Subject: Disinfection robot for our night crews

Hello,

We clean hospitals and schools under contract. Our crews push lamps and sprayers from room to room by hand. We want a mobile robot that drives through a building by itself and disinfects rooms with UV-C light and a cold mist. We would take 100 a year. We run and repair them ourselves: a cleaner must fill and empty it without tools, and our technician must change lamps and fuses on the spot with hand tools.

A surface 1 m away should get 20 mJ/cm2 of UV-C in a minute, all round. The mist should use at least 1.4 litres an hour, from 15 litres (15 kg) on board. A charge must last 1.5 hours with everything on, and 6 hours of driving only. The lamps must go out when anyone comes near, even a child of 0.9 m, and stay out until restarted. The emergency stop must follow ISO 13850, work without software and halt the robot within 0.5 m.

Our lifts and vans allow 700 mm length, 550 mm width, 1700 mm height and 60 kg without liquid. It must turn round in a cabin 1 m wide. It drives at 0.7 m/s on dry indoor floors, over 5 degree ramps, 10 mm steps and 20 mm lift gaps. The base should carry 50 kg, since we may put other equipment on it later. Rooms are at 0 to 45 °C; IP20 will do.

It must use our charging docks: two contacts 60 mm apart, 55 mm above the floor, giving 29.4 V and 7 A, with an infrared beacon.

We can pay about 9,000 euros each. The builder is a small machine shop with a few fitters. It can't spend more than 5,000 euros on any one tool.

Regards,
Head of equipment

# The design

**Tall lamps beside a heavy tank**

The light sets the height. A 40 W quartz tube, 1199 mm long, gives about 117 µW/cm² at 1 m. For 20 mJ/cm² in a minute I need 333 µW/cm², so three new lamps in view, or four with some ageing. At least half of the ring is in view from any side, so I take eight: 4 × 117 × 60 s = 28 mJ/cm². Six would give 21 and leave nothing for ageing.

Above a tall tank these lamps break the 1700 mm limit. A flat tank under them would fit, since 15 litres spread over 700 × 550 mm is only 39 mm deep. But the liquid would then need a pump, and no cleaner could lift the tank from under the tower. So lamps and tank stand side by side: the tower on the rear half of the base, the tank on the front half between two uprights that carry the screen. The lamps cover 270 degrees and leave the front to the mist pipe. The price I pay is a shadow straight ahead, below the screen's top at 0.91 m.

The tower's core is an aluminium profile with nine polished faces, one behind each lamp and one in front. Ribs inside take the lamp clips' screws, and the wires climb inside.

**Grip on ramps and lift sills**

Two driven wheels at the rear would be simplest. With their axle 100 mm from the back, a base of 635 × 486 mm sweeps 2 × √(535² + 243²) = 1.18 m as it turns, too much for the cabin. With the axle in the middle it sweeps 0.79 m. That needs castors at both ends, and on a rigid frame the drive wheels would hang 10.3 mm clear at the foot of a 5 degree ramp. So each wheel sits on a 120 mm trailing arm with a spring, and moves 10 mm up and 12 mm down between rubber buffers.

The robot weighs 50 kg and may carry 50 kg, so the ramp asks 100 × 9.81 × sin 5° = 86 N, or 4.3 N m at each 200 mm wheel. A direct-drive hub motor gives 5.7 N m continuously, which leaves 28 N for rolling resistance, and 30 N m at peak. Geared motors would take the battery's place between the wheels and add a gearbox to mend.

The spring, 2.9 N/mm pressed in by 29 mm, puts 160 N on each tyre together with the wheel's own weight. Braking unloads a trailing arm: at a friction of 0.5, each tyre keeps 160 / (1 + 0.5 × 100/120) = 113 N, so the pair brakes with 113 N against the ramp's 86 N. At the ramp's foot the load drops to about 95 N a tyre and the braking to 67 N, but only about half the weight is then on the slope. A stiffer spring would take load off the castors, which have just 490 − 320 = 170 N when the tank is empty.

A 50 mm castor sinks only 2.1 mm into a 20 mm gap. A 10 mm step is harder: from standstill it asks 1.33 times the load on the front castors.

Arms and forks are milled from 6061, with plain bushes on a shoulder screw. The frame is a 4.76 mm steel floor plate, six turned posts and an aluminium upper plate. Laser-cut plates need no tooling and carry most of the threads.

**Liquid above electronics**

Four ultrasonic atomisers of 400 ml/h give 1.6 litres an hour; three would give 1.2. They sit in a basin under the tank. A blower drives the mist up a 48.3 mm pipe to four spouts above the screen.

A float valve feeds the basin by gravity. Its 2.6 mm orifice is small because a full tank pushes with 3.3 kPa × 10.2 mm² = 0.034 N on the seat's land, and the float lifts with only 0.11 N. If the valve leaks, an overflow pipe 19 mm below the air inlet's lip lets the liquid into a drip tray, and a hose leads it under the robot.

The tank is rotomoulded polypropylene, 252 × 258 × 282 mm above the plinth. Less the pipe's channel, 552 cm² × 27.6 cm leaves just over 15 litres. It lifts 17 mm, shuts its own outlet and slides out forward with 4 mm to spare under the screen.

**Lamps out, wheels stopped**

Six infrared person sensors of 120 degrees look outward, three from the deck's rim and three from the cap. Each holds its line high while it sees nobody, so a pulled plug reads as a person. A low line clears a hardware latch, and the lamps stay out until restarted.

The stop button has two contacts. Either one blocks the wheel driver and drops relays that short the motor phases. I left out mechanical brakes: hub motors of this kind rarely have them, and staff can still push a stopped robot. But shorted motors don't hold on a ramp, so each wheel needs a spring-applied brake of 6 N m after all, with a hand release for pushing. Its coil's draw has to go into the running time, and as tyre and arm are only 7 mm apart, a hub motor with the brake inside has still to be found.

**Power and dock**

Everything on takes 355 W for lamps, 100 W for the mister and 75 W for drives and electronics: 530 W × 1.5 h = 795 Wh. The dock's 29.4 V suits seven lithium cells, and 24 V × 40 Ah = 960 Wh covers it. The battery lies low between the wheels. Two brass contacts stand about 3.5 mm proud of the skirt.

**Covers for a hundred robots**

Injection moulds are beyond the tool limit. Skirt, band, deck, cap dome and tower foot are vacuum formed, which asks for walls that lean 1.2 degrees or more, rounded edges and routed openings. Pillars, screen housing, cap ring and nozzle are hollow or undercut, so they are printed. Outer covers are painted against the UV.

**Building and mending it**

Running gear, battery and electronics go on the open floor plate; then skirt and band, the upper plate with its ballasts, drip tray, deck, mister, pillars and screen, tower, mist pipe, lamps and cap, and last the tank. The motor leads leave through the hollow axles in a loop for the suspension. The mister's leads lie in loops, each 400 mm long or more, and its drain plugs in as it is lowered, so no hose is fast to it.

The battery's plug and the fuses sit behind a rear hatch, with the 50 A main fuse on the power board next to the plug; inside the battery pack it would be a workshop job. The pack keeps a 100 A fuse to guard its lead. At twice the rating it blows only after the main fuse, so only a short ahead of that one reaches it. For a lamp, four screws and one plug free the cap, and two screws the lamp's upper socket; the lamp then lifts and leaves sideways.

**Against the brief**

- UV dose: 28 mJ/cm² estimated, to be tested. Missed straight ahead below 0.9 m; the robot must turn to light that side. That takes a second minute: would you accept it?
- Mist: 1.6 l/h by the atomisers' rating, but what condenses in the pipe runs back, so to be tested. Liquid: met by the sums, 15 litres, but only just and with the tank filled to the neck; the basin's 0.6 litres or so make up for a wall moulded too thick.
- Running time: met by the sums without the brakes, 1.5 h; driving only, 6 × 75 = 450 Wh. Below 795 / 960 = 83% of its capacity an ageing battery misses the 1.5 h, so it must be replaced by then, or sooner with brakes. These sums leave the brakes' coils (960 − 795) / 1.5 = 110 W with everything on, and (960 − 450) / 6 = 85 W when only driving, but only from a new battery run right down; to be tested with the brakes in.
- Person cut-out, child included: to be tested. Passive infrared loses people in a room as warm as skin, about 35 °C, and can take the robot's own travel for a person, so the lamps should burn only while it stands. A sensor that needs no body heat, such as radar, must join the six.
- Stop: no software in its path, met. Halt in about 0.3 m estimated, to be tested. ISO 13850: to be assessed. The halt is missed on a 5 degree ramp, where the robot creeps at about 0.15 m/s, so until it has brakes it must keep off ramps. Going down with 50 kg aboard, the tyres' spare 27 N would need 0.7² / (2 × 0.27) = 0.9 m, so there it must keep to 0.4 m/s.
- Size: met, 641 × 491 × 1530 mm over sensors and contacts. Mass: met, 50 kg of the 60 allowed, which leaves 10 kg for brakes and added sensors. Turning: met, 0.79 m.
- Speed: met on the level, 67 rpm; missed down a ramp with 50 kg aboard, where it keeps to 0.4 m/s. Ramp: missed until the brakes are in; the grip is enough forwards on dry floors. Still to be tested are reversing up one with 50 kg aboard, where the grip leaves only 27 N for rolling resistance, and topping one with an empty tank, where the springs leave the castors about 40 N. Gap: met forwards, where a start with the front castors in it asks 0.44 × 330 = 145 N of the tyres' 274 N. In reverse with 50 kg aboard they push only 113 N, so that start is missed and the robot must turn in the cabin to leave forwards; rolling across in reverse is to be tested.
- Step: to be tested. With a full tank and evenly loaded castors it asks about 210 N, and the tyres can push 274 N forwards, but only 113 N in reverse. With 50 kg aboard it asks 440 N, so it needs a run-up. In reverse it falls short, so it must turn round and take steps forwards.
- 50 kg on the base: about 44 MPa in the upper plate (490 N × 270 mm / 4 on a 200 mm strip), against a yield of 193 MPa for 5052-H32. The weaker section at the tower's opening has still to be worked out; load test to follow.
- 0 to 45 °C and IP20: to be tested. Cold weakens lamps and battery, so dose and running time at 0 °C must first be worked out from their makers' curves.
- Dock: contact positions and voltage met, 2 × 30 = 60 mm apart, 55 mm up and 7 × 4.2 = 29.4 V; the 7 A pass a 10 A fuse; docking to be tested.
- Filling, emptying and repairs: met, except for the 100 A fuse inside the battery pack, which is a workshop job, but which only a short ahead of the main fuse can blow. The drain takes about 50 minutes from full; lifting the tank out is quicker.
- Price and tool limit: not costed; parts and each forming, moulding and extrusion tool must be quoted before release. Formed covers, laser-cut plates and bought hub motors serve it.

Two more weak spots: stairs are fenced off only in the map, with no cliff sensor, and the battery comes out from below, with the robot drained and on a stand. On stairs the robot could fall on someone, so both ends need floor sensors that stop the wheels without the map. They must see a stair's edge more than 0.5 m ahead, since a halt may take that long, yet let lift gaps, 10 mm steps and ramps pass. Which sensor can tell these apart at that distance, and where it looks out of the covers, has still to be worked out.

The model that follows has neither the brakes nor the floor sensors nor the added person sensors yet; I hold back its release until all are in.

design.py (build123d, millimetres) builds the pieces and their assembly, and ends with product, the parts list, where each made piece names the folder of its shop programs. Its other words: bodies: what moves as one, the first standing still; joins: how the copies of a body hold; joints: a tree, each at 0 in the pose drawn; stops: copies that meet at the end of a range; rolls: how it runs on the floor; springs: their two ends; cables: drawn only; order: each copy with the way it comes from, and how far; show: about six seconds of the product at work; along: threaded on before the wire is fixed; carries: the load of its use; yearly: how many are made in a year; spec: the ratings, loads, sizes and flows of such a product; drives: what moves each axis; tools: tool points with their payload. Part 1 of 5:

FILE: design.py
"""UV-C and mist disinfection robot: a six-wheeled base, an ultrasonic mister under a touch screen, and a tower of eight lamps."""

import functools
import math

from build123d import *


LENGTH, WIDTH, HEIGHT = 635, 486, 1530
SIDES, SIDE_NAMES = (-1, 1), ("left", "right")
STEEL_T, PLATE_T, SHEET_T = 3.04, 4.76, 1.9  # stock gauges: the battery tray, plates, bent sheet
BEND_R = 1.1  # inner radius of a bend, in thicknesses
EDGE_BREAK = 0.3
CLEAR = {3: 3.4, 4: 4.5, 6: 6.6}  # clearance holes
CLINCH = {6: (8.7, 11, 4)}  # clinch nuts: hole, body, height
PITCH = {3: 0.5, 4: 0.7, 6: 1, 8: 1.25}
STANDOFF_D, STANDOFF_L, BOARD_T = 4.2, 10, 1.6

# ---- Base covers
BOW_R, CORNER_R = 1500, 12  # bowed front and upright corners
COVER_WALL, DECK_WALL, COVER_EDGE_R = 3, 3.2, 6
COVER_DRAFT = 1.2  # upright walls lean so that they leave the forming tool
SKIRT_Z, LEDGE_Z, BAND_Z, STRIP_Z, RIM_Z, DECK_Z = 28, 118, 148, 237, 253.5, 281
NECK_INSET, NECK_DRAFT, NECK_R = 14, 3, 20  # the wall behind the lidar slot
NECK_NOSE, NECK_SHOULDER_Y = (60, -216), -170  # swept back for a fan of 220 degrees
BAY = [(135, -178), (218, -104), (218, 104), (190, 132), (190, 180), (216, 206), (216, 238), (166, 288)]  # right half of the opening round the frame
BAY_R, COVER_HOLE = 10, 7
COVER_SLEEVE, HOUSING_SLEEVE = (4.3, 5.6, 5.9), (6.6, 8.4, 6.75)  # steel sleeves take the screws' preload off the plastic: bore, outside, length
SLEEVE_FLANGE = (12, 0.8)
COVER_POSTS = [(side * x, y) for side in SIDES for x, y in ((198, -146), (206, 156), (206, 280))]
COVER_POST_D, COVER_POST_TAP = 12.7, 11
LIGHT_T, LIGHT_W, LIGHT_INSET, LIGHT_SCREW_INSET, LIGHT_GAP = 15, 17, 1, 10, 0.5
LIGHT_FRONT_XS, LIGHT_REAR_XS, LIGHT_SIDE_YS = (-228, -100, 100, 228), (-200, 0, 200), (-230, -20, 250)  # screws inside the clear strip
LIGHT_FRONT_END = -276
LED_STRIP = (350, 10, 2.5, -275)  # length, width, height, y
SENSOR_D, SENSOR_HEAD, SENSOR_DEPTH, SENSOR_HOLE = 12, 14, 20, 12.2  # M12 panel sensors
FRONT_SENSOR_Z = 266  # the person sensor in the deck's rim
SIDE_SENSOR_Y = -200  # two more in the rim's sides watch the front corners
GLAND_AT, GLAND_D, GLAND_L = (-88, -288.5), 12, 22  # the brass gland behind the clear strip, for that sensor's lead
DOCK_SENSOR_Z = 100  # above the charging contacts
DECK_SCREWS = [(side * (WIDTH / 2 - LIGHT_SCREW_INSET), y) for side in SIDES for y in (18, 305)]
DECK_SPACER_L = 20
PORT_Z, PORT_XS, PORT_D, PORT_HOLE = 95, (150, -175, -140), 22, 22.5  # main switch, RJ45 and USB in the skirt's back
HATCH_W, HATCH_SILL, HATCH_T, HATCH_GAP = 340, 160, 3.04, 0.8  # in the band's back: fuses, the battery's plug, both boards and the ballasts
HATCH_BAR, HATCH_SCREWS = (40, 70), (318, 48)
CONTACT_X, CONTACT_Z, CONTACT_D, CONTACT_L, CONTACT_HOLE = 30, 55, 18, 11.5, 20  # charging contacts at the rear
BLOCK, BLOCK_Y, BLOCK_SCREW_X, BLOCK_TAP = (110, 18, 28), 300, 47, 13  # the contacts' insulating block
CONTACT_PIN_D, CONTACT_PIN_L, CONTACT_TAP, CONTACT_WASHER = 12, BLOCK[1], 11, (6.4, 18, 1.6)  # the pin passes the block, so that its screw clamps metal only

# ---- Frame
FLOOR_Z, FLOOR_INSET, UPPER_INSET = 70, 8, 5
FLOOR_TOP = FLOOR_Z + PLATE_T
POST_D, POST_TAP = 19.05, 15
POSTS = [(side * 110, y) for side in SIDES for y in (-158, 112, 262)]
UPPER_TOP = DECK_Z - DECK_WALL - DECK_SPACER_L
UPPER_Z = UPPER_TOP - PLATE_T
POST_L = UPPER_Z - FLOOR_TOP
WHEEL_NOTCH = [(160, -102), (160, -70), (126, -70), (126, 40), (160, 40), (160, 102)]
FLOOR_WINDOWS = [(0, -180, 140, 60)]  # the air inlet, which the hoses pass: x, y, width, length
UPPER_WINDOWS = [(side * 192, y, 44, 130) for side in SIDES for y in (-195, -10)]
GROMMET, WIRE_GROMMET = (8, 12, 16, 4.8, 2), (11, 14, 18, 4.8, 2)
PILLAR_GROMMET, MIST_GROMMET = (14, 18, 23, 4.8, 2), (22, 28, 34, 4.8, 2)  # bore, hole, flange, groove's width, flange's thickness
GROMMET_BARB = 1.3  # the lower lip, which is pushed through the hole
CHARGE_HOLE_AT, MIST_HOLE_AT = (-112, 200), (0, -248)

# ---- Running gear
TYRE_D, TYRE_W, TRACK = 200, 50, 380
AXLE_Z, AXLE_D, AXLE_FLAT, AXLE_BORE, AXLE_OUT = TYRE_D / 2, 17, 7, 8, 62
RIM_D, RIM_BORE, AIR_GAP_D, STACK_L, TEETH, POLES, MOTOR_SCREW_R = 160, 142, 130, 22, 27, 30, 75.5
MAGNET_T = 2  # N35SH magnets, on 3.5 mm of back iron
BEARING = (17, 35, 10)  # 6003
BEARING_ZS = (-22, 9)
ARM_X, ARM_T, ARM_L, ARM_BOSS_R = 145.5, 25, 120, 13
ARM_BUMP, ARM_DROOP = 4.9, 5.9  # 10 mm up for a step; 12 mm down, of which the foot of a 5 degree ramp takes 10.3
SEAT_AT, SEAT_LOW, SEAT_HIGH = 178, 9, 19  # the spring's place along the arm, and the arm's faces there
ARM_TOP = AXLE_FLAT - 0.5  # the cap bears on the axle's flat, clear of the arm
ARM_PROFILE = [(0, -ARM_BOSS_R), (100, -20), (136, -20), (162, SEAT_LOW), (195, SEAT_LOW), (195, SEAT_HIGH), (160, SEAT_HIGH), (146, ARM_TOP), (90, ARM_TOP), (0, ARM_BOSS_R)]
CAP_L, CAP_T, CAP_SCREW, CAP_TAP = 48, 12.7, 15.5, 14
PIVOT_D, PIVOT_L, PIVOT_THREAD, BUSH_D, BUSH_L, BUSH_FLANGE, BUSH_T = 10, 40, 8, 12, 10, 18, 1
FORK_GAP, FORK_EAR, FORK_W, FORK_H, FORK_BASE, FORK_R = ARM_T + 2 * BUSH_T + 0.4, 14, 36, 39, 7, 3
FORK_SCREWS, FORK_DOWELS, DOWEL_D, DOWEL_L, DOWEL_DEPTH = [(-20, 11), (20, -11)], [(-20, -11), (20, 11)], 4, 10, 7
SPRING_D, SPRING_WIRE, SPRING_COILS, SPRING_L, SPRING_FREE = 30, 2.5, 6.5, 44, 73  # 2.9 N/mm: 160 N on each tyre, 80 N at full droop
SEAT_D, SEAT_T, SEAT_PIN_D, SEAT_H = 31, 3, 24, 9.5
BUFFER_D, BUFFER_H, BUFFER_STUD = 20, 15, 18
SPRING_Y = SEAT_AT - ARM_L
SPRING_Z = AXLE_Z + SEAT_HIGH + SEAT_T
BRACKET_H = SPRING_Z + SPRING_L + SEAT_T - FLOOR_TOP  # to the underside of its head
BRACKET_T, BRACKET_HEAD = 19.05, 12.7
BRACKET_NOSE, BRACKET_WEB, BRACKET_BACK, BRACKET_FOOT, BRACKET_SCREWS = 12, 22, 36, 60, (31, 51)  # measured from the spring's axis
CASTOR_D, CASTOR_W, CASTOR_TRAIL, CASTOR_PLATE, CASTOR_HOLES, CASTOR_T, CASTOR_RACE, CASTOR_AXLE = 50, 25, 25, 60, 48, 2, 40, 6
CASTORS = [(side * 165, y) for y in (-235, 240) for side in SIDES]

# ---- Lidar, battery and electronics
LIDAR_Y, LIDAR_Z, LIDAR_D, LIDAR_H, LIDAR_BASE_H, LIDAR_HOLE, LIDAR_SCREWS = -264, 100, 76, 41, 22, 82, 40
STAND_W, STAND_D, STAND_FOOT = 72, 60, 18  # the lidar's bracket
BATTERY, BATTERY_Y = (150, 240, 110), -20
BATTERY_PLUG_X, BATTERY_NOTCH = -56, (28, 26)  # the plug comes down with the pack, through a notch in the floor plate
BATTERY_PLAY, TRAY_W, TRAY_SCREW_X, TRAY_SCREW_YS = 2, 222, 103, (-100, 0, 100)  # the battery goes in from below, on a tray
PAD, PAD_GAP = (30, 200, 6), 4.2
SHELF_W, SHELF_L, SHELF_FOOT, SHELF_TAB, SHELF_SCREW_Y = 158, 238, 18, (60, 28), 90
SHELF_H = BATTERY[2] + PAD_GAP + SHEET_T - PLATE_T
SHELF_TOP = FLOOR_TOP + SHELF_H
DRIVER, DRIVER_Y, DRIVER_SCREWS = (146, 97, 31), -82, (134, 70)
COMPUTER, COMPUTER_Y, COMPUTER_SCREWS = (146, 70, 44), 56, (134, 50)
SHELF_STUD = (4, 12)  # flush clinch studs: nothing stands under the shelf, toward the battery
CONVERTER, CONVERTER_AT, CONVERTER_SCREWS = (58, 44, 22), (165, 178), (48, 0)
REGULATOR, REGULATOR_AT, REGULATOR_SCREWS = (96, 56, 28), (100, -238), (84, 0)  # the mister's steady 24 V, under the upper plate
RADIO, RADIO_AT, RADIO_SCREWS = (58, 40, 18), (-165, 178), (48, 0)
FLANGE_T = 3
BALLAST, BALLAST_XS, BALLAST_Y, BALLAST_SCREWS = (40, 174, 28), (-192, -145, 145, 192), 203, (0, 162)
CONTROL_BOARD, CONTROL_Y, CONTROL_SCREWS = (120, 84), 192, [(x, y) for x in (-55, 55) for y in (-37, 37)]
CONTROL_SPACER_L = 70  # it stands over the power board, level with the hatch's sill
POWER_BOARD, POWER_Y, POWER_REAR_SCREWS = (190, 156), 209, [(x, 73) for x in (-90, -14, 90)]
POWER_SCREWS = [*POWER_REAR_SCREWS, *((x, y + CONTROL_Y - POWER_Y) for x, y in CONTROL_SCREWS)]
KEYPAD_BOARD, KEYPAD_SCREWS, KEYPAD_BOARD_GAP = (112, 102), [(x, y) for x in (-51, 51) for y in (-30, 30)], 8
# The middle of each plug on its board
POWER_PLUGS = {**{name: (x, 63) for name, x in (("charge", -81), ("battery", -66), ("drive", -36), ("mister", 62), ("converter", 79))}, **{f"ballast {k + 1}": (1 + 12 * k, 63) for k in range(4)},
               "switch": (76, 50), "control": (-11, 26), "stop": (-20, 48), "enable": (56, -68), "left phases": (-10, -68), "right phases": (10, -68)}
CONTROL_PLUGS = {**{name: (x, 36) for name, x in (("fan", -44), ("cap sensors", -29), ("left sensor", -13), ("front sensor", 0), ("right sensor", 13), ("keypad", 28), ("strip", 43))},
                 "power": (-28, -36), "can": (2, -36), "computer": (34, -36), "radio": (-54, 14), "dock": (54, 14)}
KEYPAD_PLUGS = {**{f"atomiser {k + 1}": (x, 42) for k, x in enumerate((39, 26, -39, -26))}, "blower": (13, 42), "level": (-13, 42), "supply": (-7, -6), "control": (8, -6)}

# ---- Plinth, pillars and tank
PLINTH_Z, PLINTH_FOOT_R, PLINTH_EDGE_R = 428, 10, 4.5
PLINTH_TOP, PLINTH_FOOT = (135, -231, 37, 50), (159, -262, 42, 62)  # half width, front, back, corner radius
PILLAR_Y, PILLAR_W, PILLAR_D, PILLAR_R, SHELL_WALL = -138, 32, 80, 9, 2.4
PILLAR_X_FOOT, PILLAR_X_TOP, PILLAR_TOP_Z, PILLAR_FLARE = 152, 147.5, 733, 24
STUB_DRAFT, STUB_FOOT_R = 1.5, 20  # a seam where each pillar leaves the formed deck
UPRIGHT, UPRIGHT_X, UPRIGHT_Y, UPRIGHT_SCREW, UPRIGHT_TAP, UPRIGHT_ZS = (12.7, 38.1, 540), 150, -128, 12, 15, (750, 783)
UPRIGHT_SLOT = (9, -171, -106, 4.5)  # room for the upright and the cables in front of it
PILLAR_CABLE_Y = -160
PILLAR_GAP = 0.2  # at each end of a pillar
KEYPAD_W, KEYPAD_H, KEYPAD_R, KEYPAD_Z, KEYPAD_T, KEYPAD_PLAY = 96, 104, 17, 342, 3, 0.5
KEYS, KEY_D = [(x, y) for x in (-27, 0, 27) for y in (-22, -41)], 13
CARRIER, CARRIER_LEDGE = (116, 116, 2.4), 4
CARRIER_HOOD = (120, 27)  # it sheds drips from the plinth's rim past the board and its plugs: width and depth
TANK, TANK_WALL, TANK_EDGE_R = (126, -226, 32, 45), 3, 8  # half width, front, back, corner radius
TANK_Z, TANK_TOP_Z, TANK_STEP, CHANNEL_R = 430, 712, 10, 18
TANK_PLAY, TANK_LIFT = 1.5, 17  # its step's play in the plinth's seal; lifted so far it slides out to the front, 4 under the screen
LEVEL_W, LEVEL_L, LEVEL_Z, LEVEL_T, LEVEL_SLOT = 16, 187, 555, 1.5, 9
FILL_AT, FILL_HOLE, FILL_D, FILL_FLANGE, FILL_L = (-78, -45), 53, 48, (60, 2), 12
FILL_BAY = (68, 5)  # the filler lies sunk in a bay, which leads an overfill down the tank's back: width and depth
OUTLET_AT, OUTLET_HOLE, OUTLET_BORE, OUTLET_L, OUTLET_FLANGE, POPPET_LIFT = (30, -150), 17, 8, 11, (26, 2), 2.5
PIPE_Y, PIPE_D, PIPE_WALL, CHANNEL_W = -36, 48.3, 2, 54  # 1 1/2 inch pipe, in a channel at the tank's back
PIPE_SEAT, PIPE_CHAMFER = 48.7, 1  # both sockets take the pipe by its outside, which its standard holds to 0.15

# ---- Mist basin
MIST_POSTS, MIST_POST_D, MIST_POST_L = [(side * 92, y) for side in SIDES for y in (-178, -16)], 15.875, 142
LID, LID_T = (104, -204, 16, 20), 10  # it passes the opening in the plinth
LID_Z = UPPER_TOP + MIST_POST_L
TANK_FLOOR_Z = LID_Z + LID_T + BUFFER_H
GASKET_T, GASKET_GAP = 3, 2  # closed-cell sponge: a third of squeeze takes 0.06 MPa, 80 N a screw
BASIN, BASIN_FLANGE, BASIN_DEPTH, BASIN_DRAFT, BASIN_EDGE_R = (60, -182, -6, 22), 20, 75, 3, 6
BASIN_WALL, BASIN_FLOOR = 2.6, 2.15  # the sheet is drawn thinner at the floor
BASIN_Z = LID_Z - GASKET_GAP
BASIN_FLOOR_Z = BASIN_Z - BASIN_DEPTH - BASIN_FLOOR  # its underside
BASIN_SCREWS = [(x, y) for x in (-73, 0, 73) for y in (-195, -94, 7) if (x, y) != (0, -94)]
BASIN_SLEEVE = (4.3, 5.6, LID_T + GASKET_GAP + BASIN_WALL)  # each screw draws the steel ring under the flange up to its sleeve
BASIN_RING_GAP, BASIN_SLEEVE_HOLE = 6, 6.4
ATOMISERS, ATOMISER_D, ATOMISER_CAN, ATOMISER_H = [(x, y) for x in (-24, 24) for y in (-40, -82)], 26, 36, 24
SEAL_T, SEAL_GAP = 1.5, 1.25
SWITCH_AT, SWITCH_D = (34, -115), 8
STACK_AT, STACK_D, STACK_BORE, STACK_H, STACK_FLANGE, STACK_T, STACK_MOUTH = (-22, -130), 31.8, 25, 72, 55, 12, (37, 7)
BLOWER, BLOWER_SCREWS = (40, 15), 32
VALVE_D, VALVE_BORE, VALVE_SEAT, VALVE_LIFT, FLOAT_D, FLOAT_H = 20, 13.6, 23, 3, 30, 26
VALVE_ORIFICE, VALVE_LAND = 2.6, 3.6  # a full tank pushes with 0.034 N on the land; the float lifts 0.11 N
VALVE_Z = LID_Z - SEAL_GAP  # it keeps 32 to 36 mm of liquid over the discs, from an empty tank to a full one
OVERFLOW_AT, OVERFLOW_D, OVERFLOW_H = (4, -161), 13, 53  # its lip is 11 above the liquid and 19 below the air stack's; it passes an open valve's 8 ml/s with 4 mm of head
DRAIN_AT, DRAIN_Z = (34, -161), 48  # basin and tank are emptied through a coupling in the skirt's right side
BARB_D, BARB_BORE, BARB_L, BARB_FLANGE = 10.6, 8, 20, (20, 3)
HOSE_BORE, HOSE_D, HOSE_HOLE, SPILL_END_Z, HOSE_CLIP_W = 10, 14, 26, 50, 7  # HOSE_HOLE: in the upper plate, for a hose with its clip
SPIGOT_D, SPIGOT_GROOVE = 13.4, (10.2, 2.7)  # the tank's outlet and the basin's drain tail plug in, each with a 10 x 2 O-ring: the groove's root and width
TAIL_L, TAIL_BORE, TAIL_RING, TAIL_PILOT = 50, 7, 4, (10, 2)  # TAIL_RING: from the tip to the O-ring; the pilot finds the hole in the basin's floor
DRAIN_SOCKET, DRAIN_FUNNEL, DRAIN_SEAT_Z, DRAIN_PILOT = (32, 30), (28, 10), 4, 13  # diameter and height; its funnel's mouth and depth; the bore's floor; what passes the tray
DRIP_TRAY, DRIP_H, DRIP_WALL, DRIP_DRAFT, DRIP_EDGE_R = (131, -229, 37, 48), 13, 2.2, 5, 5  # under all of the plinth's opening; it holds 0.7 litres
POST_GROMMET = (15.5, 20, 26, DRIP_WALL, 4)  # it seals the tray on a post, and lifts it over the frame's screws
DRIP_Z = UPPER_TOP + POST_GROMMET[4]
PIPE_SOCKET, PIPE_SOCKET_BORE, PIPE_SOCKET_FLANGE = (57, 18), 42, (62, 3)  # diameter and height above the lid
PIPE_GROOVE, PIPE_LEAD_IN = (51.5, 10, 2.7), (50.1, 2)  # for a 48 x 2 O-ring: diameter, height above the lid, width
PIPE_Z = LID_Z + 3

# ---- Screen
SCREEN_TILT, SCREEN_AT = 25, (0, -207.5, 829.5)  # middle of the glass
GLASS, DISPLAY, PANEL, PANEL_SCREWS = (264, 178, 2), (217, 136), (246, 160, 16), (200, 120)
BEZEL, BEZEL_R, BEZEL_DROP, BEZEL_EDGE_R = (318, 198, 20.4), 15, 6, 3
BEZEL_SCREWS = [(side * 134, y) for side in SIDES for y in (-30, 62)]
BEZEL_GRIP, BEZEL_HOLE = 33, 5
HOUSING_KNEE, HOUSING_SINK = 800, 4.2
SPEAKER_AT, SPEAKER_D = (-85, 775), 40  # on the housing's back
STOP_AT = (95, -72, 854)  # upright on a pod behind the screen, with room for a palm of 110 on its head
STOP_POD, STOP_POD_FOOT = (27, -135, -34, 9), 736  # half width, front, back, corner radius; where its sloping underside leaves the housing
STAY_D, STAY_T = 66, 10  # the eye that steadies the mist pipe

# ---- Nozzle, tower and cap
NOZZLE_Z, NOZZLE_H, NOZZLE_HUB, NOZZLE_CONE, NOZZLE_REACH, SPOUT_W, SPOUT_WALL = 1107, 26, 72, 6, 92, 28, 3
NOZZLE_BLEND, NOZZLE_CROWN = 40, (66, 4)  # between the spouts; the raised disc on the hub: diameter and height
NOZZLE_SOCKET = 7
TOWER_Y, TOWER_HOLE, FOOT_PLATE_D, TOP_PLATE_D, CORE_HOLE = 170, 220, 214, 256, 126
LAMPS, LAMP_R, LAMP_D, LAMP_HOLE, LAMP_L = 8, 91, 19, 27, 1199.4
LAMP_ARC = 270  # the lamps stand round the back and sides; the face behind the mist pipe is bare
PIN_D, PIN_L, PIN_PITCH, LAMP_CAP = 2.35, 7.5, 12.7, (25, 15)  # G13 cap, whose shell may be 25.8 across; the plate's notches and the cover's holes are LAMP_HOLE wide
SOCKET_D, SOCKET_L, SOCKET_T, SOCKET_EARS = 22, 16, 4, 36
CORE_R, CORE_WALL, CORE_L, CORE_PORT_R, CORE_TAP = 58, 2, 1200, 55.5, 15  # CORE_R: from the axis to each face
CORE_RIB = (5.6, 7)  # depth and width behind each lamp, for the clips' screws
CORE_Z = UPPER_TOP + PLATE_T
TOP_Z = CORE_Z + CORE_L + PLATE_T  # the top plate's upper face
TOWER_BOLT_R, FOOT_SPACER_R, FOOT_SPACER_L, LUG_R = 97, 97, 40, 120
FAN, FAN_SCREWS, FAN_TURN, WIRE_HOLE_R = (60, 25), 50, 45, 45
CLIP_ZS, CLIP_T, CLIP_W, CLIP_BASE, CLIP_BEND_R, CLIP_GRIP, CLIP_WRAP, CLIP_FLAT, CLIP_LIP = (980, 1332), 0.46, 7, 12, 2, 0.5, 36, 0.6, 2
RING_D, RING_Z, RING_WALL, RING_FLANGE_T = 275, 1450, 2.4, 3
CAP_SENSOR_Z, CAP_SENSOR_R, CAP_SENSOR_DIP = 1466, 139, 20  # three person sensors look out and down from the ring's sides and back
SENSOR_PAD, SENSOR_NOTCH = (18, 8), (20, 100)  # pad's diameter and thickness, notch's width and radius
CAP_SOCKET, CAP_SOCKET_AT, CAP_SOCKET_SCREWS = (48, 22, 16), (0, -84), (40, 0)  # on the top plate, for the one plug of the cap's sensors
DOME_Z, DOME_D, DOME_WALL = 1482, 295, 2.5
DOME_CROWN, DOME_SHOULDER, DOME_BLEND_R, DOME_RIM_R = (104, 1521), (146, 1495), 25, 10  # radius and height of the two breaks
VENTS, VENT_RS, VENT_W, VENT_ANGLE = 8, (118, 136), 6, 28
FOOT_COVER_D, FOOT_COVER_WALL, FOOT_COVER_DRAFT, FOOT_COVER_GAP = 232, 2.5, 4, 1.6
CORE_GAP, TRIM_T, TRIM_LAP, TRIM_SQUEEZE, BOOT = 1.5, 2, 4, 0.4, (34, 8, 1)  # silicone trims and boots keep settled mist out of the tower's foot
FOOT_COVER_TOP = CORE_Z + FOOT_SPACER_L + FOOT_COVER_WALL

UP, DOWN = (Align.CENTER, Align.CENTER, Align.MIN), (Align.CENTER, Align.CENTER, Align.MAX)
CUT = Mode.SUBTRACT


# ================================================================ outlines and patterns
def level(z):
    return Plane.XY.offset(z)


def lean(height, angle):
    return height * math.tan(math.radians(angle))


def polar(radius, angle):
    return radius * math.cos(math.radians(angle)), radius * math.sin(math.radians(angle))


def circle_of(radius, count, start=0):
    return [polar(radius, start + 360 * k / count) for k in range(count)]


def grid(pitch, at=(0, 0)):
    """The corners of a hole pattern; a pitch of 0 leaves a pair."""
    return sorted({(at[0] + a * pitch[0] / 2, at[1] + b * pitch[1] / 2) for a in SIDES for b in SIDES})


def shifted(points, x=0, y=0):
    return [(a + x, b + y) for a, b in points]


def both_sides(points):
    """A right half, and its mirror image, as one ring of points."""
    return [*points, *((-x, y) for x, y in reversed(points))]


def edges_at(builder, z):
    return builder.edges().filter_by(lambda e: abs(e.bounding_box().min.Z - z) + abs(e.bounding_box().max.Z - z) < 0.01)


def plan(inset=0):
    """The base from above: a bowed front, straight sides and back."""
    with BuildSketch() as sketch:
        with Locations((0, BOW_R - LENGTH / 2)):
            Circle(BOW_R - inset)
        with Locations((0, LENGTH / 2 - inset)):
            Rectangle(WIDTH - 2 * inset, 2 * LENGTH, align=(Align.CENTER, Align.MAX), mode=Mode.INTERSECT)
        fillet(sketch.vertices(), max(CORNER_R - inset, 3))
    return sketch.sketch


def rounded_polygon(points, radius, inset=0):
    with BuildSketch() as sketch:
        Polygon(*points, align=None)
        fillet(sketch.vertices(), radius)
        if inset:
            offset(amount=-inset)
    return sketch.sketch


def rounded_box(half, front, back, radius, inset=0, x=0):
    with BuildSketch() as sketch:
        with Locations((x, (front + back) / 2)):
            RectangleRounded(2 * (half - inset), back - front - 2 * inset, radius - inset)
    return sketch.sketch


def core_outline(radius):
    """The tower's core, with a face behind each lamp and one in front, at that distance from the axis."""
    with BuildSketch() as sketch:
        Polygon(*[polar(radius / math.cos(math.radians(corner - face)), corner) for face, corner in zip(FACE_ANGLES, CORNER_ANGLES)], align=None)
    return sketch.sketch


def half_section(*points):
    """A half section, (radius, z), to revolve about Z."""
    with BuildSketch(Plane.XZ) as sketch:
        Polygon(*points, align=None)
    return sketch.sketch


def ribbon(middle, thickness):
    """Sheet seen on edge, from its middle line."""
    left, right = (middle.offset_2d(thickness / 2, side=side, closed=False) for side in (Side.LEFT, Side.RIGHT))
    with BuildSketch() as sketch:
        with BuildLine():
            add([left, right])
            for end in (left @ 0, left @ 1):
                Line(end, min(right @ 0, right @ 1, key=lambda point: (point - end).length))
        make_face()
    return sketch.sketch


def strip(points, thickness):
    """Bent sheet seen along its bends: points are the corners of its middle line."""
    with BuildLine() as middle:
        FilletPolyline(*points, radius=(BEND_R + 0.5) * thickness)
    return ribbon(middle.wire(), thickness)


def on_wall(y_side, x, z, widest_z):
    """A place on a cover's front (-1) or back (1) wall, with Z pointing out of it; the wall leans in from widest_z."""
    tilt = math.copysign(COVER_DRAFT, z - widest_z)
    return Location((x, y_side * (LENGTH / 2 - lean(abs(z - widest_z), COVER_DRAFT)), z), (-y_side * (90 - tilt), 0, 0))


def on_side(x_side, y, z, widest_z):
    """The same on a cover's left (-1) or right (1) wall, above widest_z."""
    return Location((x_side * (WIDTH / 2 - lean(z - widest_z, COVER_DRAFT)), y, z), (0, x_side * (90 - COVER_DRAFT), 0))


FRONT_SENSOR, DOCK_SENSOR = on_wall(-1, 0, FRONT_SENSOR_Z, RIM_Z), on_wall(1, 0, DOCK_SENSOR_Z, SKIRT_Z)
SIDE_SENSORS = [on_side(side, SIDE_SENSOR_Y, FRONT_SENSOR_Z, RIM_Z) for side in SIDES]
DECK_SENSORS = [FRONT_SENSOR, *SIDE_SENSORS]
DRAIN = on_side(1, DRAIN_AT[1], DRAIN_Z, SKIRT_Z)
STOP = Location(STOP_AT)
PORTS = [on_wall(1, x, PORT_Z, SKIRT_Z) for x in PORT_XS]
HATCH = on_wall(1, 0, (HATCH_SILL + STRIP_Z) / 2, STRIP_Z)
SCREEN = Location(SCREEN_AT, (90 - SCREEN_TILT, 0, 0))
PLINTH_SLOPE = math.degrees(math.atan2(PLINTH_TOP[1] - PLINTH_FOOT[1], PLINTH_Z - DECK_Z))
KEYPAD = Location((0, PLINTH_FOOT[1] + lean(KEYPAD_Z - DECK_Z, PLINTH_SLOPE), KEYPAD_Z), (90 - PLINTH_SLOPE, 0, 0))
LEVEL = Location((0, TANK[1] + LEVEL_T, LEVEL_Z), (90, 0, 0))
HOUSING_BACK = PILLAR_Y + PILLAR_D / 2
FORKS = [Location((side * ARM_X, -ARM_L, FLOOR_TOP), (0, 0, 90 - 90 * side)) for side in SIDES]
LAMP_ANGLES = [90 + LAMP_ARC * (k / (LAMPS - 1) - 0.5) for k in range(LAMPS)]
LAMP_AT = [polar(LAMP_R, angle) for angle in LAMP_ANGLES]
SOCKET_SCREWS = [(x + dx, y + dy) for (x, y), a in zip(LAMP_AT, LAMP_ANGLES) for dx, dy in circle_of(SOCKET_EARS / 2, 2, a + 90)]
FACE_ANGLES = [-90, *LAMP_ANGLES, 270]
CORNER_ANGLES = [(a + b) / 2 for a, b in zip(FACE_ANGLES, FACE_ANGLES[1:])]
BOLT_ANGLES, PAIR_ANGLES = CORNER_ANGLES[::2], CORNER_ANGLES[1::2]  # the second lie amid each pair of lamps
CORE_PORTS, TOWER_BOLTS = ([polar(r, angle) for angle in BOLT_ANGLES] for r in (CORE_PORT_R, TOWER_BOLT_R))
FOOT_SPACERS, LUGS, WIRE_HOLES = ([polar(r, angle) for angle in PAIR_ANGLES] for r in (FOOT_SPACER_R, LUG_R, WIRE_HOLE_R))
SENSOR_ANGLES = BOLT_ANGLES[1:-1]  # with the three in the deck's rim, six cones of 120 degrees leave no gap over 150 across in which a child of 0.9 m could stand
RING_SENSORS = [Rot(0, 0, angle) * Location((CAP_SENSOR_R, 0, CAP_SENSOR_Z - RING_Z), (0, 90 + CAP_SENSOR_DIP, 0)) for angle in SENSOR_ANGLES]
FAN_BOLTS = circle_of(FAN_SCREWS / math.sqrt(2), 4, FAN_TURN + 45)
CASTOR_BOLTS = [p for at in CASTORS for p in grid((CASTOR_HOLES, CASTOR_HOLES), at)]
BRACKET_BOLTS = [(side * ARM_X, SPRING_Y + y) for side in SIDES for y in BRACKET_SCREWS]
FORK_BOLTS, FORK_PINS = ([(side * (ARM_X + x), side * y - ARM_L) for side in SIDES for x, y in pattern] for pattern in (FORK_SCREWS, FORK_DOWELS))
SHELF_BOLTS = grid((SHELF_W + SHELF_FOOT + 3, 2 * SHELF_SCREW_Y), (0, BATTERY_Y))
TRAY_BOLTS = [(side * TRAY_SCREW_X, BATTERY_Y + y) for side in SIDES for y in TRAY_SCREW_YS]
STAND_BOLTS = grid((STAND_W + STAND_FOOT + 3, 0), (0, LIDAR_Y))
UNIT_BOLTS = [*grid(CONVERTER_SCREWS, CONVERTER_AT), *grid(RADIO_SCREWS, RADIO_AT)]
SHELF_STUDS = [*grid(DRIVER_SCREWS, (0, DRIVER_Y)), *grid(COMPUTER_SCREWS, (0, COMPUTER_Y))]
BLOCK_BOLTS = grid((2 * BLOCK_SCREW_X, 0), (0, BLOCK_Y))
BALLAST_BOLTS = [p for x in BALLAST_XS for p in grid(BALLAST_SCREWS, (x, BALLAST_Y))]
PILLAR_HOLES = grid((2 * UPRIGHT_X, 0), (0, PILLAR_CABLE_Y))
UPRIGHT_BOLTS = grid((2 * UPRIGHT_X, 2 * UPRIGHT_SCREW), (0, UPRIGHT_Y))
LIGHT_FRONT_BOLTS = [(x, BOW_R - LENGTH / 2 - math.sqrt((BOW_R - LIGHT_SCREW_INSET) ** 2 - x * x)) for x in LIGHT_FRONT_XS]
LIGHT_REAR_BOLTS = [(x, LENGTH / 2 - LIGHT_SCREW_INSET) for x in LIGHT_REAR_XS]
LIGHT_BOLTS = [*LIGHT_FRONT_BOLTS, *LIGHT_REAR_BOLTS, *((side * (WIDTH / 2 - LIGHT_SCREW_INSET), y) for side in SIDES for y in LIGHT_SIDE_YS)]
FLOOR_TAPS = [*SHELF_BOLTS, *TRAY_BOLTS, *STAND_BOLTS, *UNIT_BOLTS]  # M4
FLOOR_DRILLS = {CLEAR[4]: [*COVER_POSTS, *BLOCK_BOLTS], DOWEL_D + 0.3: FORK_PINS, STANDOFF_D: shifted(POWER_SCREWS, y=POWER_Y)}
REGULATOR_BOLTS, CAP_SOCKET_BOLTS = grid(REGULATOR_SCREWS, REGULATOR_AT), grid(CAP_SOCKET_SCREWS, CAP_SOCKET_AT)
UPPER_TAPS = {3: [*LIGHT_BOLTS, *DECK_SCREWS], 4: [*BALLAST_BOLTS, *REGULATOR_BOLTS]}


# ================================================================ base covers
@functools.cache
def skirt_body(wall=0):
    """The skirt as a solid, with its ledge and the neck behind the lidar slot; with a wall, the room under it."""
    half, back = WIDTH / 2 - NECK_INSET, LENGTH / 2 - NECK_INSET
    neck = both_sides([NECK_NOSE, (half, NECK_SHOULDER_Y), (half, back)])
    with BuildPart() as body:
        extrude(level(SKIRT_Z) * plan(wall), LEDGE_Z - SKIRT_Z - wall, taper=COVER_DRAFT)
        fillet(edges_at(body, LEDGE_Z - wall), COVER_EDGE_R - wall)
        extrude(level(LEDGE_Z - wall) * rounded_polygon(neck, NECK_R, wall), BAND_Z - LEDGE_Z, taper=NECK_DRAFT)
        fillet(edges_at(body, BAND_Z - wall), COVER_EDGE_R - wall)
        ledge = body.faces().filter_by(Plane.XY).sort_by(Axis.Z)[1]
        fillet(ledge.inner_wires()[0].edges(), 2 + wall)
    return body.part


def bay():
    return rounded_polygon(both_sides(BAY), BAY_R)


def make_skirt():
    with BuildPart() as skirt:
        add(skirt_body())
        add(skirt_body(COVER_WALL), mode=CUT)
        extrude(level(BAND_Z) * bay(), -2 * COVER_WALL, mode=CUT)
        with Locations(*[(x, y, BAND_Z) for x, y in COVER_POSTS]):
            Hole(COVER_HOLE / 2, 2 * COVER_WALL)
        with Locations((0, LIDAR_Y, LEDGE_Z)):
            Hole(LIDAR_HOLE / 2, 2 * COVER_WALL)
        with Locations(*[Location((side * CONTACT_X, LENGTH / 2, CONTACT_Z), (-90, 0, 0)) for side in SIDES]):
            Hole(CONTACT_HOLE / 2, 3 * COVER_WALL)
        with Locations(*PORTS, DRAIN):
            Hole(PORT_HOLE / 2, 3 * COVER_WALL)
        with Locations(DOCK_SENSOR):
            Hole(SENSOR_HOLE / 2, 3 * COVER_WALL)
    return skirt.part


@functools.cache
def band_body(wall=0):
    with BuildPart() as body:
        extrude(Location((0, 0, STRIP_Z), (0, 180, 0)) * plan(wall), STRIP_Z - BAND_Z - wall, taper=COVER_DRAFT)
        fillet(edges_at(body, BAND_Z + wall), COVER_EDGE_R - wall)
    return body.part


def make_band():
    with BuildPart() as band:
        add(band_body())
        add(band_body(COVER_WALL), mode=CUT)
        extrude(level(BAND_Z) * bay(), 2 * COVER_WALL, mode=CUT)
        with Locations(*[(x, y, BAND_Z + COVER_WALL) for x, y in COVER_POSTS]):
            Hole(COVER_HOLE / 2, 2 * COVER_WALL)
        with Locations((0, LENGTH / 2, HATCH_SILL)):
            Box(HATCH_W, 6 * COVER_WALL, STRIP_Z, align=UP, mode=CUT)
    return band.part


def make_service_hatch():
    with BuildPart() as hatch:
        with BuildSketch():
            RectangleRounded(HATCH_W - 2 * HATCH_GAP, STRIP_Z - HATCH_SILL - 2 * HATCH_GAP, 2)
            add(drilled(grid(HATCH_SCREWS), CLEAR[4] + 0.5), mode=CUT)
        extrude(amount=HATCH_T)
    return hatch.part


HATCH_BAR_TAPS = grid((0, HATCH_SCREWS[1]), ((HATCH_SCREWS[0] - HATCH_W) / 2, 0))


def make_hatch_bar():
    """Its +X half is bonded behind the band; the hatch is screwed to the other."""
    with BuildPart() as bar:
        with BuildSketch():
            RectangleRounded(*HATCH_BAR, 4)
            add(drilled(HATCH_BAR_TAPS, 4), mode=CUT)
        extrude(amount=PLATE_T)
    return bar.part


LIGHT_REAR_START = LENGTH / 2 - LIGHT_INSET - LIGHT_W


def make_front_light_bar():
    with BuildPart() as bar:
        with BuildSketch():
            add(plan(LIGHT_INSET))
            with Locations((0, BOW_R - LENGTH / 2)):
                Circle(BOW_R - LIGHT_INSET - LIGHT_W, mode=CUT)
            with Locations((0, LIGHT_FRONT_END)):
                Rectangle(2 * WIDTH, 2 * LENGTH, align=(Align.CENTER, Align.MIN), mode=CUT)
            with Locations(*LIGHT_FRONT_BOLTS):
                Circle(CLEAR[3] / 2, mode=CUT)
        extrude(amount=LIGHT_T)
    return bar.part


def make_rear_light_bar():
    with BuildPart() as bar:
        with BuildSketch():
            add(plan(LIGHT_INSET))
            with Locations((0, LIGHT_REAR_START)):
                Rectangle(2 * WIDTH, 2 * LENGTH, align=(Align.CENTER, Align.MAX), mode=CUT)
            with Locations(*LIGHT_REAR_BOLTS, *[at for at in DECK_SCREWS if at[1] > LIGHT_REAR_START]):
                Circle(CLEAR[3] / 2, mode=CUT)
        extrude(amount=LIGHT_T)
    return bar.part


def make_side_light_bar():
    with BuildPart() as bar:
        with BuildSketch():
            with Locations((LIGHT_SCREW_INSET - LIGHT_INSET - LIGHT_W / 2, LIGHT_FRONT_END + LIGHT_GAP)):
                Rectangle(LIGHT_W, LIGHT_REAR_START - LIGHT_FRONT_END - 2 * LIGHT_GAP, align=(Align.CENTER, Align.MIN))
            with Locations(*[(0, y) for y in (*LIGHT_SIDE_YS, DECK_SCREWS[0][1])]):
                Circle(CLEAR[3] / 2, mode=CUT)
        extrude(amount=LIGHT_T)
    return bar.part


# ================================================================ deck, keypad, pillars and screen housing
def flared(foot, top, wall, foot_r):
    """A boss from the deck to the top of the plinth, with a rounded top and a blend at its foot."""
    z0, z1 = DECK_Z - wall, PLINTH_Z - wall
    with BuildPart() as boss:
        with Locations((0, 0, z0)):
            Box(2 * WIDTH, 2 * LENGTH, 10, align=DOWN)
        loft([level(z0) * foot, level(z1) * top], ruled=True)
        fillet(edges_at(boss, z1), PLINTH_EDGE_R - wall)
        ground = boss.faces().filter_by(Plane.XY).sort_by(Axis.Z)[1]
        fillet(ground.inner_wires()[0].edges(), foot_r + wall)
        extrude(level(z0 - 2) * plan(20), PLINTH_Z, mode=Mode.INTERSECT)
    return boss.part


@functools.cache
def deck_body(wall=0):
    """Deck, plinth and the feet of both pillars as one solid; with a wall, the room under it."""
    feet = (PILLAR_X_FOOT + PILLAR_W / 2, PILLAR_Y - PILLAR_D / 2, HOUSING_BACK, PILLAR_R)
    spread = lean(PLINTH_Z - DECK_Z, STUB_DRAFT)
    with BuildPart() as body:
        extrude(level(RIM_Z) * plan(wall), DECK_Z - RIM_Z - wall, taper=COVER_DRAFT)
        fillet(edges_at(body, DECK_Z - wall), COVER_EDGE_R - wall)
        inward = [math.copysign(wall, top - foot) * math.tan(math.pi / 4 - math.atan2(abs(top - foot), PLINTH_Z - DECK_Z) / 2) for foot, top in zip(PLINTH_FOOT, PLINTH_TOP)]  # an even wall on each slope
        add(flared(*[rounded_box(*(size + step for size, step in zip(outline, inward))) for outline in (PLINTH_FOOT, PLINTH_TOP)], wall, PLINTH_FOOT_R))
        add(flared(rounded_box(*feet, wall - spread), rounded_box(*feet, wall), wall, STUB_FOOT_R))
    return body.part


def tank_opening(grow=0):
    return rounded_box(*TANK, TANK_STEP - TANK_PLAY - TRIM_T - grow)


def upright_slot(side):
    return rounded_box(*UPRIGHT_SLOT, x=side * UPRIGHT_X)


def keypad_outline(grow=0):
    return rounded_box(KEYPAD_W / 2, -KEYPAD_H / 2, KEYPAD_H / 2, KEYPAD_R, -grow)


def make_deck():
    with BuildPart() as deck:
        add(deck_body())
        add(deck_body(DECK_WALL), mode=CUT)
        for opening in (tank_opening(), upright_slot(-1), upright_slot(1)):
            extrude(level(PLINTH_Z) * opening, -2 * DECK_WALL, mode=CUT)
        extrude(KEYPAD * keypad_outline(KEYPAD_PLAY), 1.5 * DECK_WALL, both=True, mode=CUT)
        with Locations((0, TOWER_Y, DECK_Z)):
            Hole(TOWER_HOLE / 2, 2 * DECK_WALL)
        with Locations(*[(x, y, DECK_Z) for x, y in DECK_SCREWS]):
            Hole(2, 2 * DECK_WALL)
        with Locations(*DECK_SENSORS):
            Hole(SENSOR_HOLE / 2, 2 * DECK_WALL)
    return deck.part


def make_tank_seal():
    """An edge trim that stands round the plinth's opening and presses on the tank's shoulder; the plinth's top lies on z = 0."""
    with BuildPart() as seal:
        extrude(level(TANK_Z - PLINTH_Z + TRIM_SQUEEZE) * tank_opening(TRIM_LAP), PLINTH_Z - TANK_Z - TRIM_SQUEEZE - DECK_WALL - TRIM_T)
        extrude(tank_opening(2 * TRIM_LAP) - tank_opening(), -DECK_WALL, mode=CUT)
        extrude(tank_opening(-TRIM_T), 2 * TRIM_LAP, both=True, mode=CUT)
    return seal.part


def make_keypad_pane():
    with BuildPart() as pane:
        extrude(keypad_outline(), KEYPAD_T)
        with BuildSketch(level(KEYPAD_T)):  # an engraved ring marks each touch key
            with Locations(*KEYS):
                Circle(KEY_D / 2 + 0.1)
                Circle(KEY_D / 2 - 0.1, mode=CUT)
        extrude(amount=-0.3, mode=CUT)
    return pane.part


def make_keypad_carrier():
    """Bonded behind the plinth's window with its face at z = 0; it carries the pane in front, and the board behind under a hood."""
    with BuildPart() as carrier:
        with BuildSketch():
            RectangleRounded(*CARRIER[:2], 8)
        extrude(amount=CARRIER[2])
        with BuildSketch():  # the hood and its cheeks
            with Locations((0, CARRIER[1] / 2)):
                Rectangle(CARRIER_HOOD[0] + 2 * CARRIER[2], CARRIER_HOOD[1], align=(Align.CENTER, Align.MAX))
            fillet(vertices().group_by(Axis.Y)[-1], 6)
        extrude(amount=CARRIER_HOOD[1])
        with Locations((0, CARRIER[1] / 2 - CARRIER[2], CARRIER[2])):
            Box(CARRIER_HOOD[0] - 2 * CARRIER[2], CARRIER[1], CARRIER_HOOD[1], align=(Align.CENTER, Align.MAX, Align.MIN), mode=CUT)
        with Locations(*KEYPAD_SCREWS):
            Cylinder(3.6, KEYPAD_BOARD_GAP, align=UP)
        extrude(keypad_outline(-CARRIER_LEDGE), KEYPAD_BOARD_GAP, mode=CUT)
        with Locations(*[(x, y, KEYPAD_BOARD_GAP) for x, y in KEYPAD_SCREWS]):
            Hole(2, 6.5)  # for M3 inserts
    return carrier.part


PILLAR_H = PILLAR_TOP_Z - PLINTH_Z - 2 * PILLAR_GAP


def pillar_body(wall=0):
    """The right pillar about its upright's middle plane: it leans in, and sweeps forward under the screen."""
    def cut_at(z, flare):
        x = PILLAR_X_FOOT - UPRIGHT_X + (PILLAR_X_TOP - PILLAR_X_FOOT) * z / PILLAR_H
        return level(z) * rounded_box(PILLAR_W / 2, -PILLAR_D / 2 - flare, PILLAR_D / 2, PILLAR_R, wall, x)

    start = PILLAR_H - 2 * PILLAR_FLARE
    with BuildPart() as body:
        loft([cut_at(0, 0), cut_at(start, 0)], ruled=True)
        loft([cut_at(start + 2 * PILLAR_FLARE * t, PILLAR_FLARE * t * t) for t in (0, 0.25, 0.5, 0.75, 1)])
    return body.part


@functools.cache
def make_right_pillar():
    y, play = UPRIGHT_Y - PILLAR_Y, 0.4
    with BuildPart() as ribs:  # they guide the pillar on its upright
        with Locations((0, y - UPRIGHT[1] / 2 - play - SHELL_WALL / 2), (0, y + UPRIGHT[1] / 2 + play + SHELL_WALL / 2), (0, y)):
            Box(2 * PILLAR_W, SHELL_WALL, PILLAR_H, align=UP)
        with Locations((0, y)):
            Box(UPRIGHT[0] + 2 * play, UPRIGHT[1] + 2 * play, PILLAR_H, align=UP, mode=CUT)
    with BuildPart() as pillar:
        add(pillar_body())
        add(pillar_body(SHELL_WALL) - ribs.part, mode=CUT)
    return pillar.part


def make_left_pillar():
    with BuildPart() as pillar:
        mirror(make_right_pillar(), Plane.YZ)
    return pillar.part

def make_screen_bezel():
    """Its face lies at z = 0, round the middle of the glass."""
    with BuildPart() as bezel:
        with BuildSketch():
            with Locations((0, -BEZEL_DROP)):
                RectangleRounded(*BEZEL[:2], BEZEL_R)
        extrude(amount=-BEZEL[2])
        fillet(edges_at(bezel, 0), BEZEL_EDGE_R)
        with BuildSketch():
            RectangleRounded(GLASS[0] + 0.6, GLASS[1] + 0.6, 3.3)
        extrude(amount=-GLASS[2] - 0.2, mode=CUT)
        with BuildSketch():
            RectangleRounded(PANEL[0] + 1, PANEL[1] + 1, 3)
        extrude(amount=-GLASS[2] - PANEL[2], mode=CUT)
        with BuildSketch():  # the screen's sockets are reached through this window
            RectangleRounded(PANEL_SCREWS[0] - 24, PANEL_SCREWS[1] - 10, 10)
        extrude(amount=-BEZEL[2], mode=CUT)
        with Locations(*grid(PANEL_SCREWS)):
            Hole(CLEAR[4] / 2)
        with Locations(*[(x, y, -BEZEL[2]) for x, y in BEZEL_SCREWS]):
            Cylinder(2.5, 10, align=UP, mode=CUT)  # for M4 inserts
        with Locations(SCREEN.inverse() * Pos(0, SCREEN_AT[1], PILLAR_TOP_Z)):  # level between the pillars, where the tank passes
            Box(2 * PILLAR_X_TOP - PILLAR_W, BEZEL[1], BEZEL[2], align=DOWN, mode=CUT)
    return bezel.part


def behind_bezel(height):
    point = (SCREEN * Pos(0, height - BEZEL_DROP, -BEZEL[2])).position
    return point.Y, point.Z


def stop_pod(wall):
    """It stands out of the housing's back, with its underside at 45 degrees."""
    x, _, top = STOP_AT
    with BuildPart() as pod:
        extrude(level(top - wall) * rounded_box(*STOP_POD, wall, x), STOP_POD_FOOT + 2 * wall - top)
        split(bisect_by=Plane((x, HOUSING_BACK, STOP_POD_FOOT), z_dir=(0, -1, 1)).offset(wall))
    return pod.part


@functools.cache
def housing_body(wall=0):
    """The pillars' sides carried on upward, round a back that curves forward to the top of the screen."""
    brow = behind_bezel(BEZEL[1] / 2)
    chin = (brow[0] - lean(brow[1] - PILLAR_TOP_Z, SCREEN_TILT), PILLAR_TOP_Z)
    low, high = PILLAR_X_TOP + PILLAR_W / 2 - wall, BEZEL[0] / 2 - wall
    with BuildPart() as body:
        with BuildSketch(Plane.YZ):
            with BuildLine():
                back = Polyline(brow, chin, (HOUSING_BACK, PILLAR_TOP_Z), (HOUSING_BACK, HOUSING_KNEE))
                TangentArc(back @ 1, brow, tangent=(0, 1))
            make_face()
            if wall:
                offset(amount=-wall, kind=Kind.INTERSECTION)
        extrude(amount=WIDTH, both=True)
        with BuildSketch(Plane.XZ):
            Polygon(*both_sides([(low, PILLAR_TOP_Z - 1), (high, brow[1] + 1)]), align=None)
        extrude(amount=LENGTH, both=True, mode=Mode.INTERSECT)
        rear = body.edges().filter_by(lambda e: abs(e.center().X) > high - 1 and e.center().Y > brow[0] and e.length > 50)
        fillet(rear, PILLAR_R - wall)
        add(stop_pod(wall))
    return body.part


def on_back(x, z):
    return Location((x, HOUSING_BACK, z), (-90, 0, 0))


BEZEL_SEAT = SCREEN * Pos(0, 0, -BEZEL[2])
HOUSING_SCREWS = [on_back(side * UPRIGHT_X, z) for side in SIDES for z in UPRIGHT_ZS]
HOUSING_PAD = HOUSING_BACK - UPRIGHT_Y - UPRIGHT[1] / 2  # from the back to the uprights


def make_screen_housing():
    with BuildPart() as inside:
        with Locations(*[BEZEL_SEAT * Pos(x, y) for x, y in BEZEL_SCREWS]):  # tubes lead the bezel's screws in from behind
            Cylinder(6.5, 150, align=DOWN)
        with Locations(*[(side * (UPRIGHT_X + 3), HOUSING_BACK, PILLAR_TOP_Z) for side in SIDES]):
            Box(26, HOUSING_PAD, UPRIGHT_ZS[1] + 14 - PILLAR_TOP_Z, align=(Align.CENTER, Align.MAX, Align.MIN))
        with Locations(on_back(*SPEAKER_AT)):
            Cylinder(SPEAKER_D / 2 + 2.4, 6, align=DOWN)
    with BuildPart() as housing:
        add(housing_body())
        add(housing_body(SHELL_WALL) - inside.part, mode=CUT)
        with BuildSketch(level(PILLAR_TOP_Z)):
            with Locations((0, PIPE_Y)):
                Circle(STAY_D / 2)
                Rectangle(STAY_D, PIPE_Y - HOUSING_BACK + 1, align=(Align.CENTER, Align.MAX))
                Circle(PIPE_D / 2 + 0.35, mode=CUT)
        extrude(amount=STAY_T)
        with BuildSketch(Plane(BEZEL_SEAT)):
            with Locations((0, -BEZEL_DROP)):
                RectangleRounded(PANEL[0] - 4, PANEL[1] - 8, 12)
        extrude(amount=-SHELL_WALL - 0.5, mode=CUT)
        with Locations(*[BEZEL_SEAT * Pos(x, y) for x, y in BEZEL_SCREWS]):
            Hole(BEZEL_HOLE / 2, BEZEL_GRIP + 1)
            with Locations((0, 0, -BEZEL_GRIP)):
                Cylinder(4.5, 150, align=DOWN, mode=CUT)
        with BuildSketch(level(PILLAR_TOP_Z)):
            with Locations(*[(side * UPRIGHT_X, HOUSING_BACK - HOUSING_PAD) for side in SIDES]):
                Rectangle(UPRIGHT[0] + 2, HOUSING_BACK - HOUSING_PAD - UPRIGHT_SLOT[1], align=(Align.CENTER, Align.MAX))
        extrude(amount=SHELL_WALL + 0.5, mode=CUT)
        with Locations(*HOUSING_SCREWS):
            CounterBoreHole(HOUSING_SLEEVE[1] / 2 + 0.3, SLEEVE_FLANGE[0] / 2 + 0.4, HOUSING_SINK, HOUSING_PAD + 1)
        with Locations(STOP):
            Hole(PORT_HOLE / 2, 5)  # 22 mm control device
        with Locations(on_back(*SPEAKER_AT)):
            with Locations((0, 0), *circle_of(7, 6), *circle_of(14, 12)):
                Hole(1.75, 7)
            with Locations((0, 0, -SHELL_WALL)):
                Cylinder(SPEAKER_D / 2 + 0.2, 5, align=DOWN, mode=CUT)
    return housing.part


# ================================================================ tank, pipe and nozzle
FILL_Z = TANK_TOP_Z - FILL_BAY[1]


def tank_outline(inset):
    with BuildSketch() as outline:
        add(rounded_box(*TANK, inset))
        SlotCenterPoint((0, TANK[2]), (0, PIPE_Y), CHANNEL_W + 2 * inset, mode=CUT)
        fillet(outline.vertices().group_by(Axis.Y)[-1].sort_by(Axis.X)[1:3], CHANNEL_R - inset)
    return outline.sketch


@functools.cache
def tank_body(wall=0):
    """The tank, with a step that sinks into the plinth, a channel for the mist pipe, a bay for the filler and a seat for the level window."""
    with BuildPart() as seat:
        with BuildSketch(level(-wall)):
            SlotOverall(LEVEL_L + 1 + 2 * wall, LEVEL_W + 1 + 2 * wall, rotation=90)
        extrude(amount=10)
        if wall:
            fillet(edges_at(seat, -wall), wall)
    with BuildPart() as filler:
        with BuildSketch(level(FILL_Z - wall)):
            SlotCenterPoint((FILL_AT[0], TANK[2]), FILL_AT, FILL_BAY[0] + 2 * wall)
        extrude(amount=4 * FILL_BAY[1])
        fillet(edges_at(filler, FILL_Z - wall), TANK_WALL + wall)
    with BuildPart() as body:
        extrude(level(TANK_Z + wall) * tank_outline(wall), TANK_TOP_Z - TANK_Z - 2 * wall)
        fillet(edges_at(body, TANK_TOP_Z - wall), TANK_EDGE_R - wall)
        fillet(edges_at(body, TANK_Z + wall), TANK_WALL + 1 - wall)
        extrude(level(TANK_FLOOR_Z + wall) * tank_outline(TANK_STEP + wall), TANK_Z - TANK_FLOOR_Z + 1)
        fillet(edges_at(body, TANK_FLOOR_Z + wall), TANK_WALL + 1 - wall)
        ledge = body.faces().filter_by(Plane.XY).sort_by(Axis.Z)[1]
        fillet(ledge.inner_wires()[0].edges(), 1 + wall)
        add([LEVEL * seat.part, filler.part], mode=CUT)
    return body.part


def level_slot():
    with BuildSketch() as slot:
        SlotOverall(LEVEL_L - LEVEL_W + LEVEL_SLOT, LEVEL_SLOT, rotation=90)
    return slot.sketch


def make_tank():
    with BuildPart() as tank:
        add(tank_body())
        add(tank_body(TANK_WALL), mode=CUT)
        extrude(LEVEL * level_slot(), -2 * TANK_WALL, mode=CUT)
        with Locations((*FILL_AT, FILL_Z)):
            Hole(FILL_HOLE / 2, 2 * TANK_WALL)
        with Locations((*OUTLET_AT, TANK_FLOOR_Z)):
            Hole(OUTLET_HOLE / 2, 2 * TANK_WALL)
    return tank.part


def make_level_window():
    with BuildPart() as window:
        with BuildSketch():
            SlotOverall(LEVEL_L, LEVEL_W, rotation=90)
        extrude(amount=LEVEL_T)
    return window.part


PIPE_L = round(NOZZLE_Z - NOZZLE_CONE + NOZZLE_SOCKET - PIPE_Z)


def make_mist_pipe():
    with BuildPart() as pipe:
        Cylinder(PIPE_D / 2, PIPE_L, align=UP)
        chamfer(pipe.edges().filter_by(GeomType.CIRCLE), PIPE_CHAMFER)  # the O-ring's lead-in
        Hole(PIPE_D / 2 - PIPE_WALL)
    return pipe.part


def make_nozzle():
    """Four square spouts in an X, blended into each other; z = 0 is the mouth of the socket that is bonded on the pipe."""
    top, hub, seat, bore = NOZZLE_CONE + NOZZLE_H, NOZZLE_HUB / 2, PIPE_SEAT / 2, PIPE_D / 2 - PIPE_WALL - 1
    with BuildPart() as nozzle:
        with BuildSketch(level(NOZZLE_CONE)):
            for angle in (45, 135):
                Rectangle(2 * NOZZLE_REACH, SPOUT_W, rotation=angle)
            fillet(vertices().sort_by_distance((0, 0, 0))[:4], NOZZLE_BLEND)
        extrude(amount=NOZZLE_H)
        fillet(nozzle.edges().filter_by(Plane.XY).filter_by(lambda e: math.hypot(e.center().X, e.center().Y) < NOZZLE_REACH - 1), 2)
        revolve(half_section((0, 0), (seat + 1.2, 0), (hub - 3, NOZZLE_CONE), (0, NOZZLE_CONE)), Axis.Z)
        with Locations((0, 0, top)):
            Cylinder(NOZZLE_CROWN[0] / 2, NOZZLE_CROWN[1], align=UP)
        fillet(nozzle.edges().group_by(Axis.Z)[-1], 3)
        revolve(half_section((0, 0), (seat, 0), (seat, NOZZLE_SOCKET), (bore, NOZZLE_SOCKET), (bore, NOZZLE_CONE + SPOUT_WALL), (hub - 8, NOZZLE_CONE + SPOUT_WALL), (hub - 8, top - SPOUT_WALL),
                             (0, top - SPOUT_WALL)), Axis.Z, mode=CUT)
        with Locations(*[Location((0, 0, NOZZLE_CONE + NOZZLE_H / 2), (0, 0, angle)) for angle in (45, 135)]):
            Box(2 * NOZZLE_REACH, SPOUT_W - 2 * SPOUT_WALL, NOZZLE_H - 2 * SPOUT_WALL, mode=CUT)
    return nozzle.part


# ================================================================ cap and foot of the tower
@functools.cache
def dome_body(wall=0):
    """About the tower's axis, with its rim on z = 0."""
    crown, shoulder = ((r, z - DOME_Z) for r, z in (DOME_CROWN, DOME_SHOULDER))
    apex, rim = (0, HEIGHT - DOME_Z), (DOME_D / 2, 0)
    with BuildPart() as body:
        with BuildSketch(Plane.XZ) as half:
            with BuildLine():
                TangentArc(apex, crown, tangent=(1, 0))
                Polyline(crown, shoulder, rim, (0, 0), apex)
            make_face()
            corners = half.vertices().sort_by(Axis.X)
            fillet(corners[2], DOME_BLEND_R)
            fillet(half.vertices().sort_by(Axis.X)[-2], DOME_RIM_R)
        revolve(axis=Axis.Z)
        if wall:
            skin = body.part
            offset(amount=-wall, openings=body.faces().sort_by(Axis.Z)[0])
            add(skin - body.part, mode=Mode.REPLACE)
    return body.part


def vents():
    with BuildSketch() as slots:
        for radius in VENT_RS:
            for angle in range(0, 360, 360 // VENTS):
                SlotArc(Edge.make_circle(radius, start_angle=angle - VENT_ANGLE / 2, end_angle=angle + VENT_ANGLE / 2), VENT_W)
    return slots.sketch


def make_cap_dome():
    with BuildPart() as dome:
        add(dome_body())
        add(dome_body(DOME_WALL), mode=CUT)
        extrude(vents(), HEIGHT - DOME_Z, mode=CUT)
    return dome.part
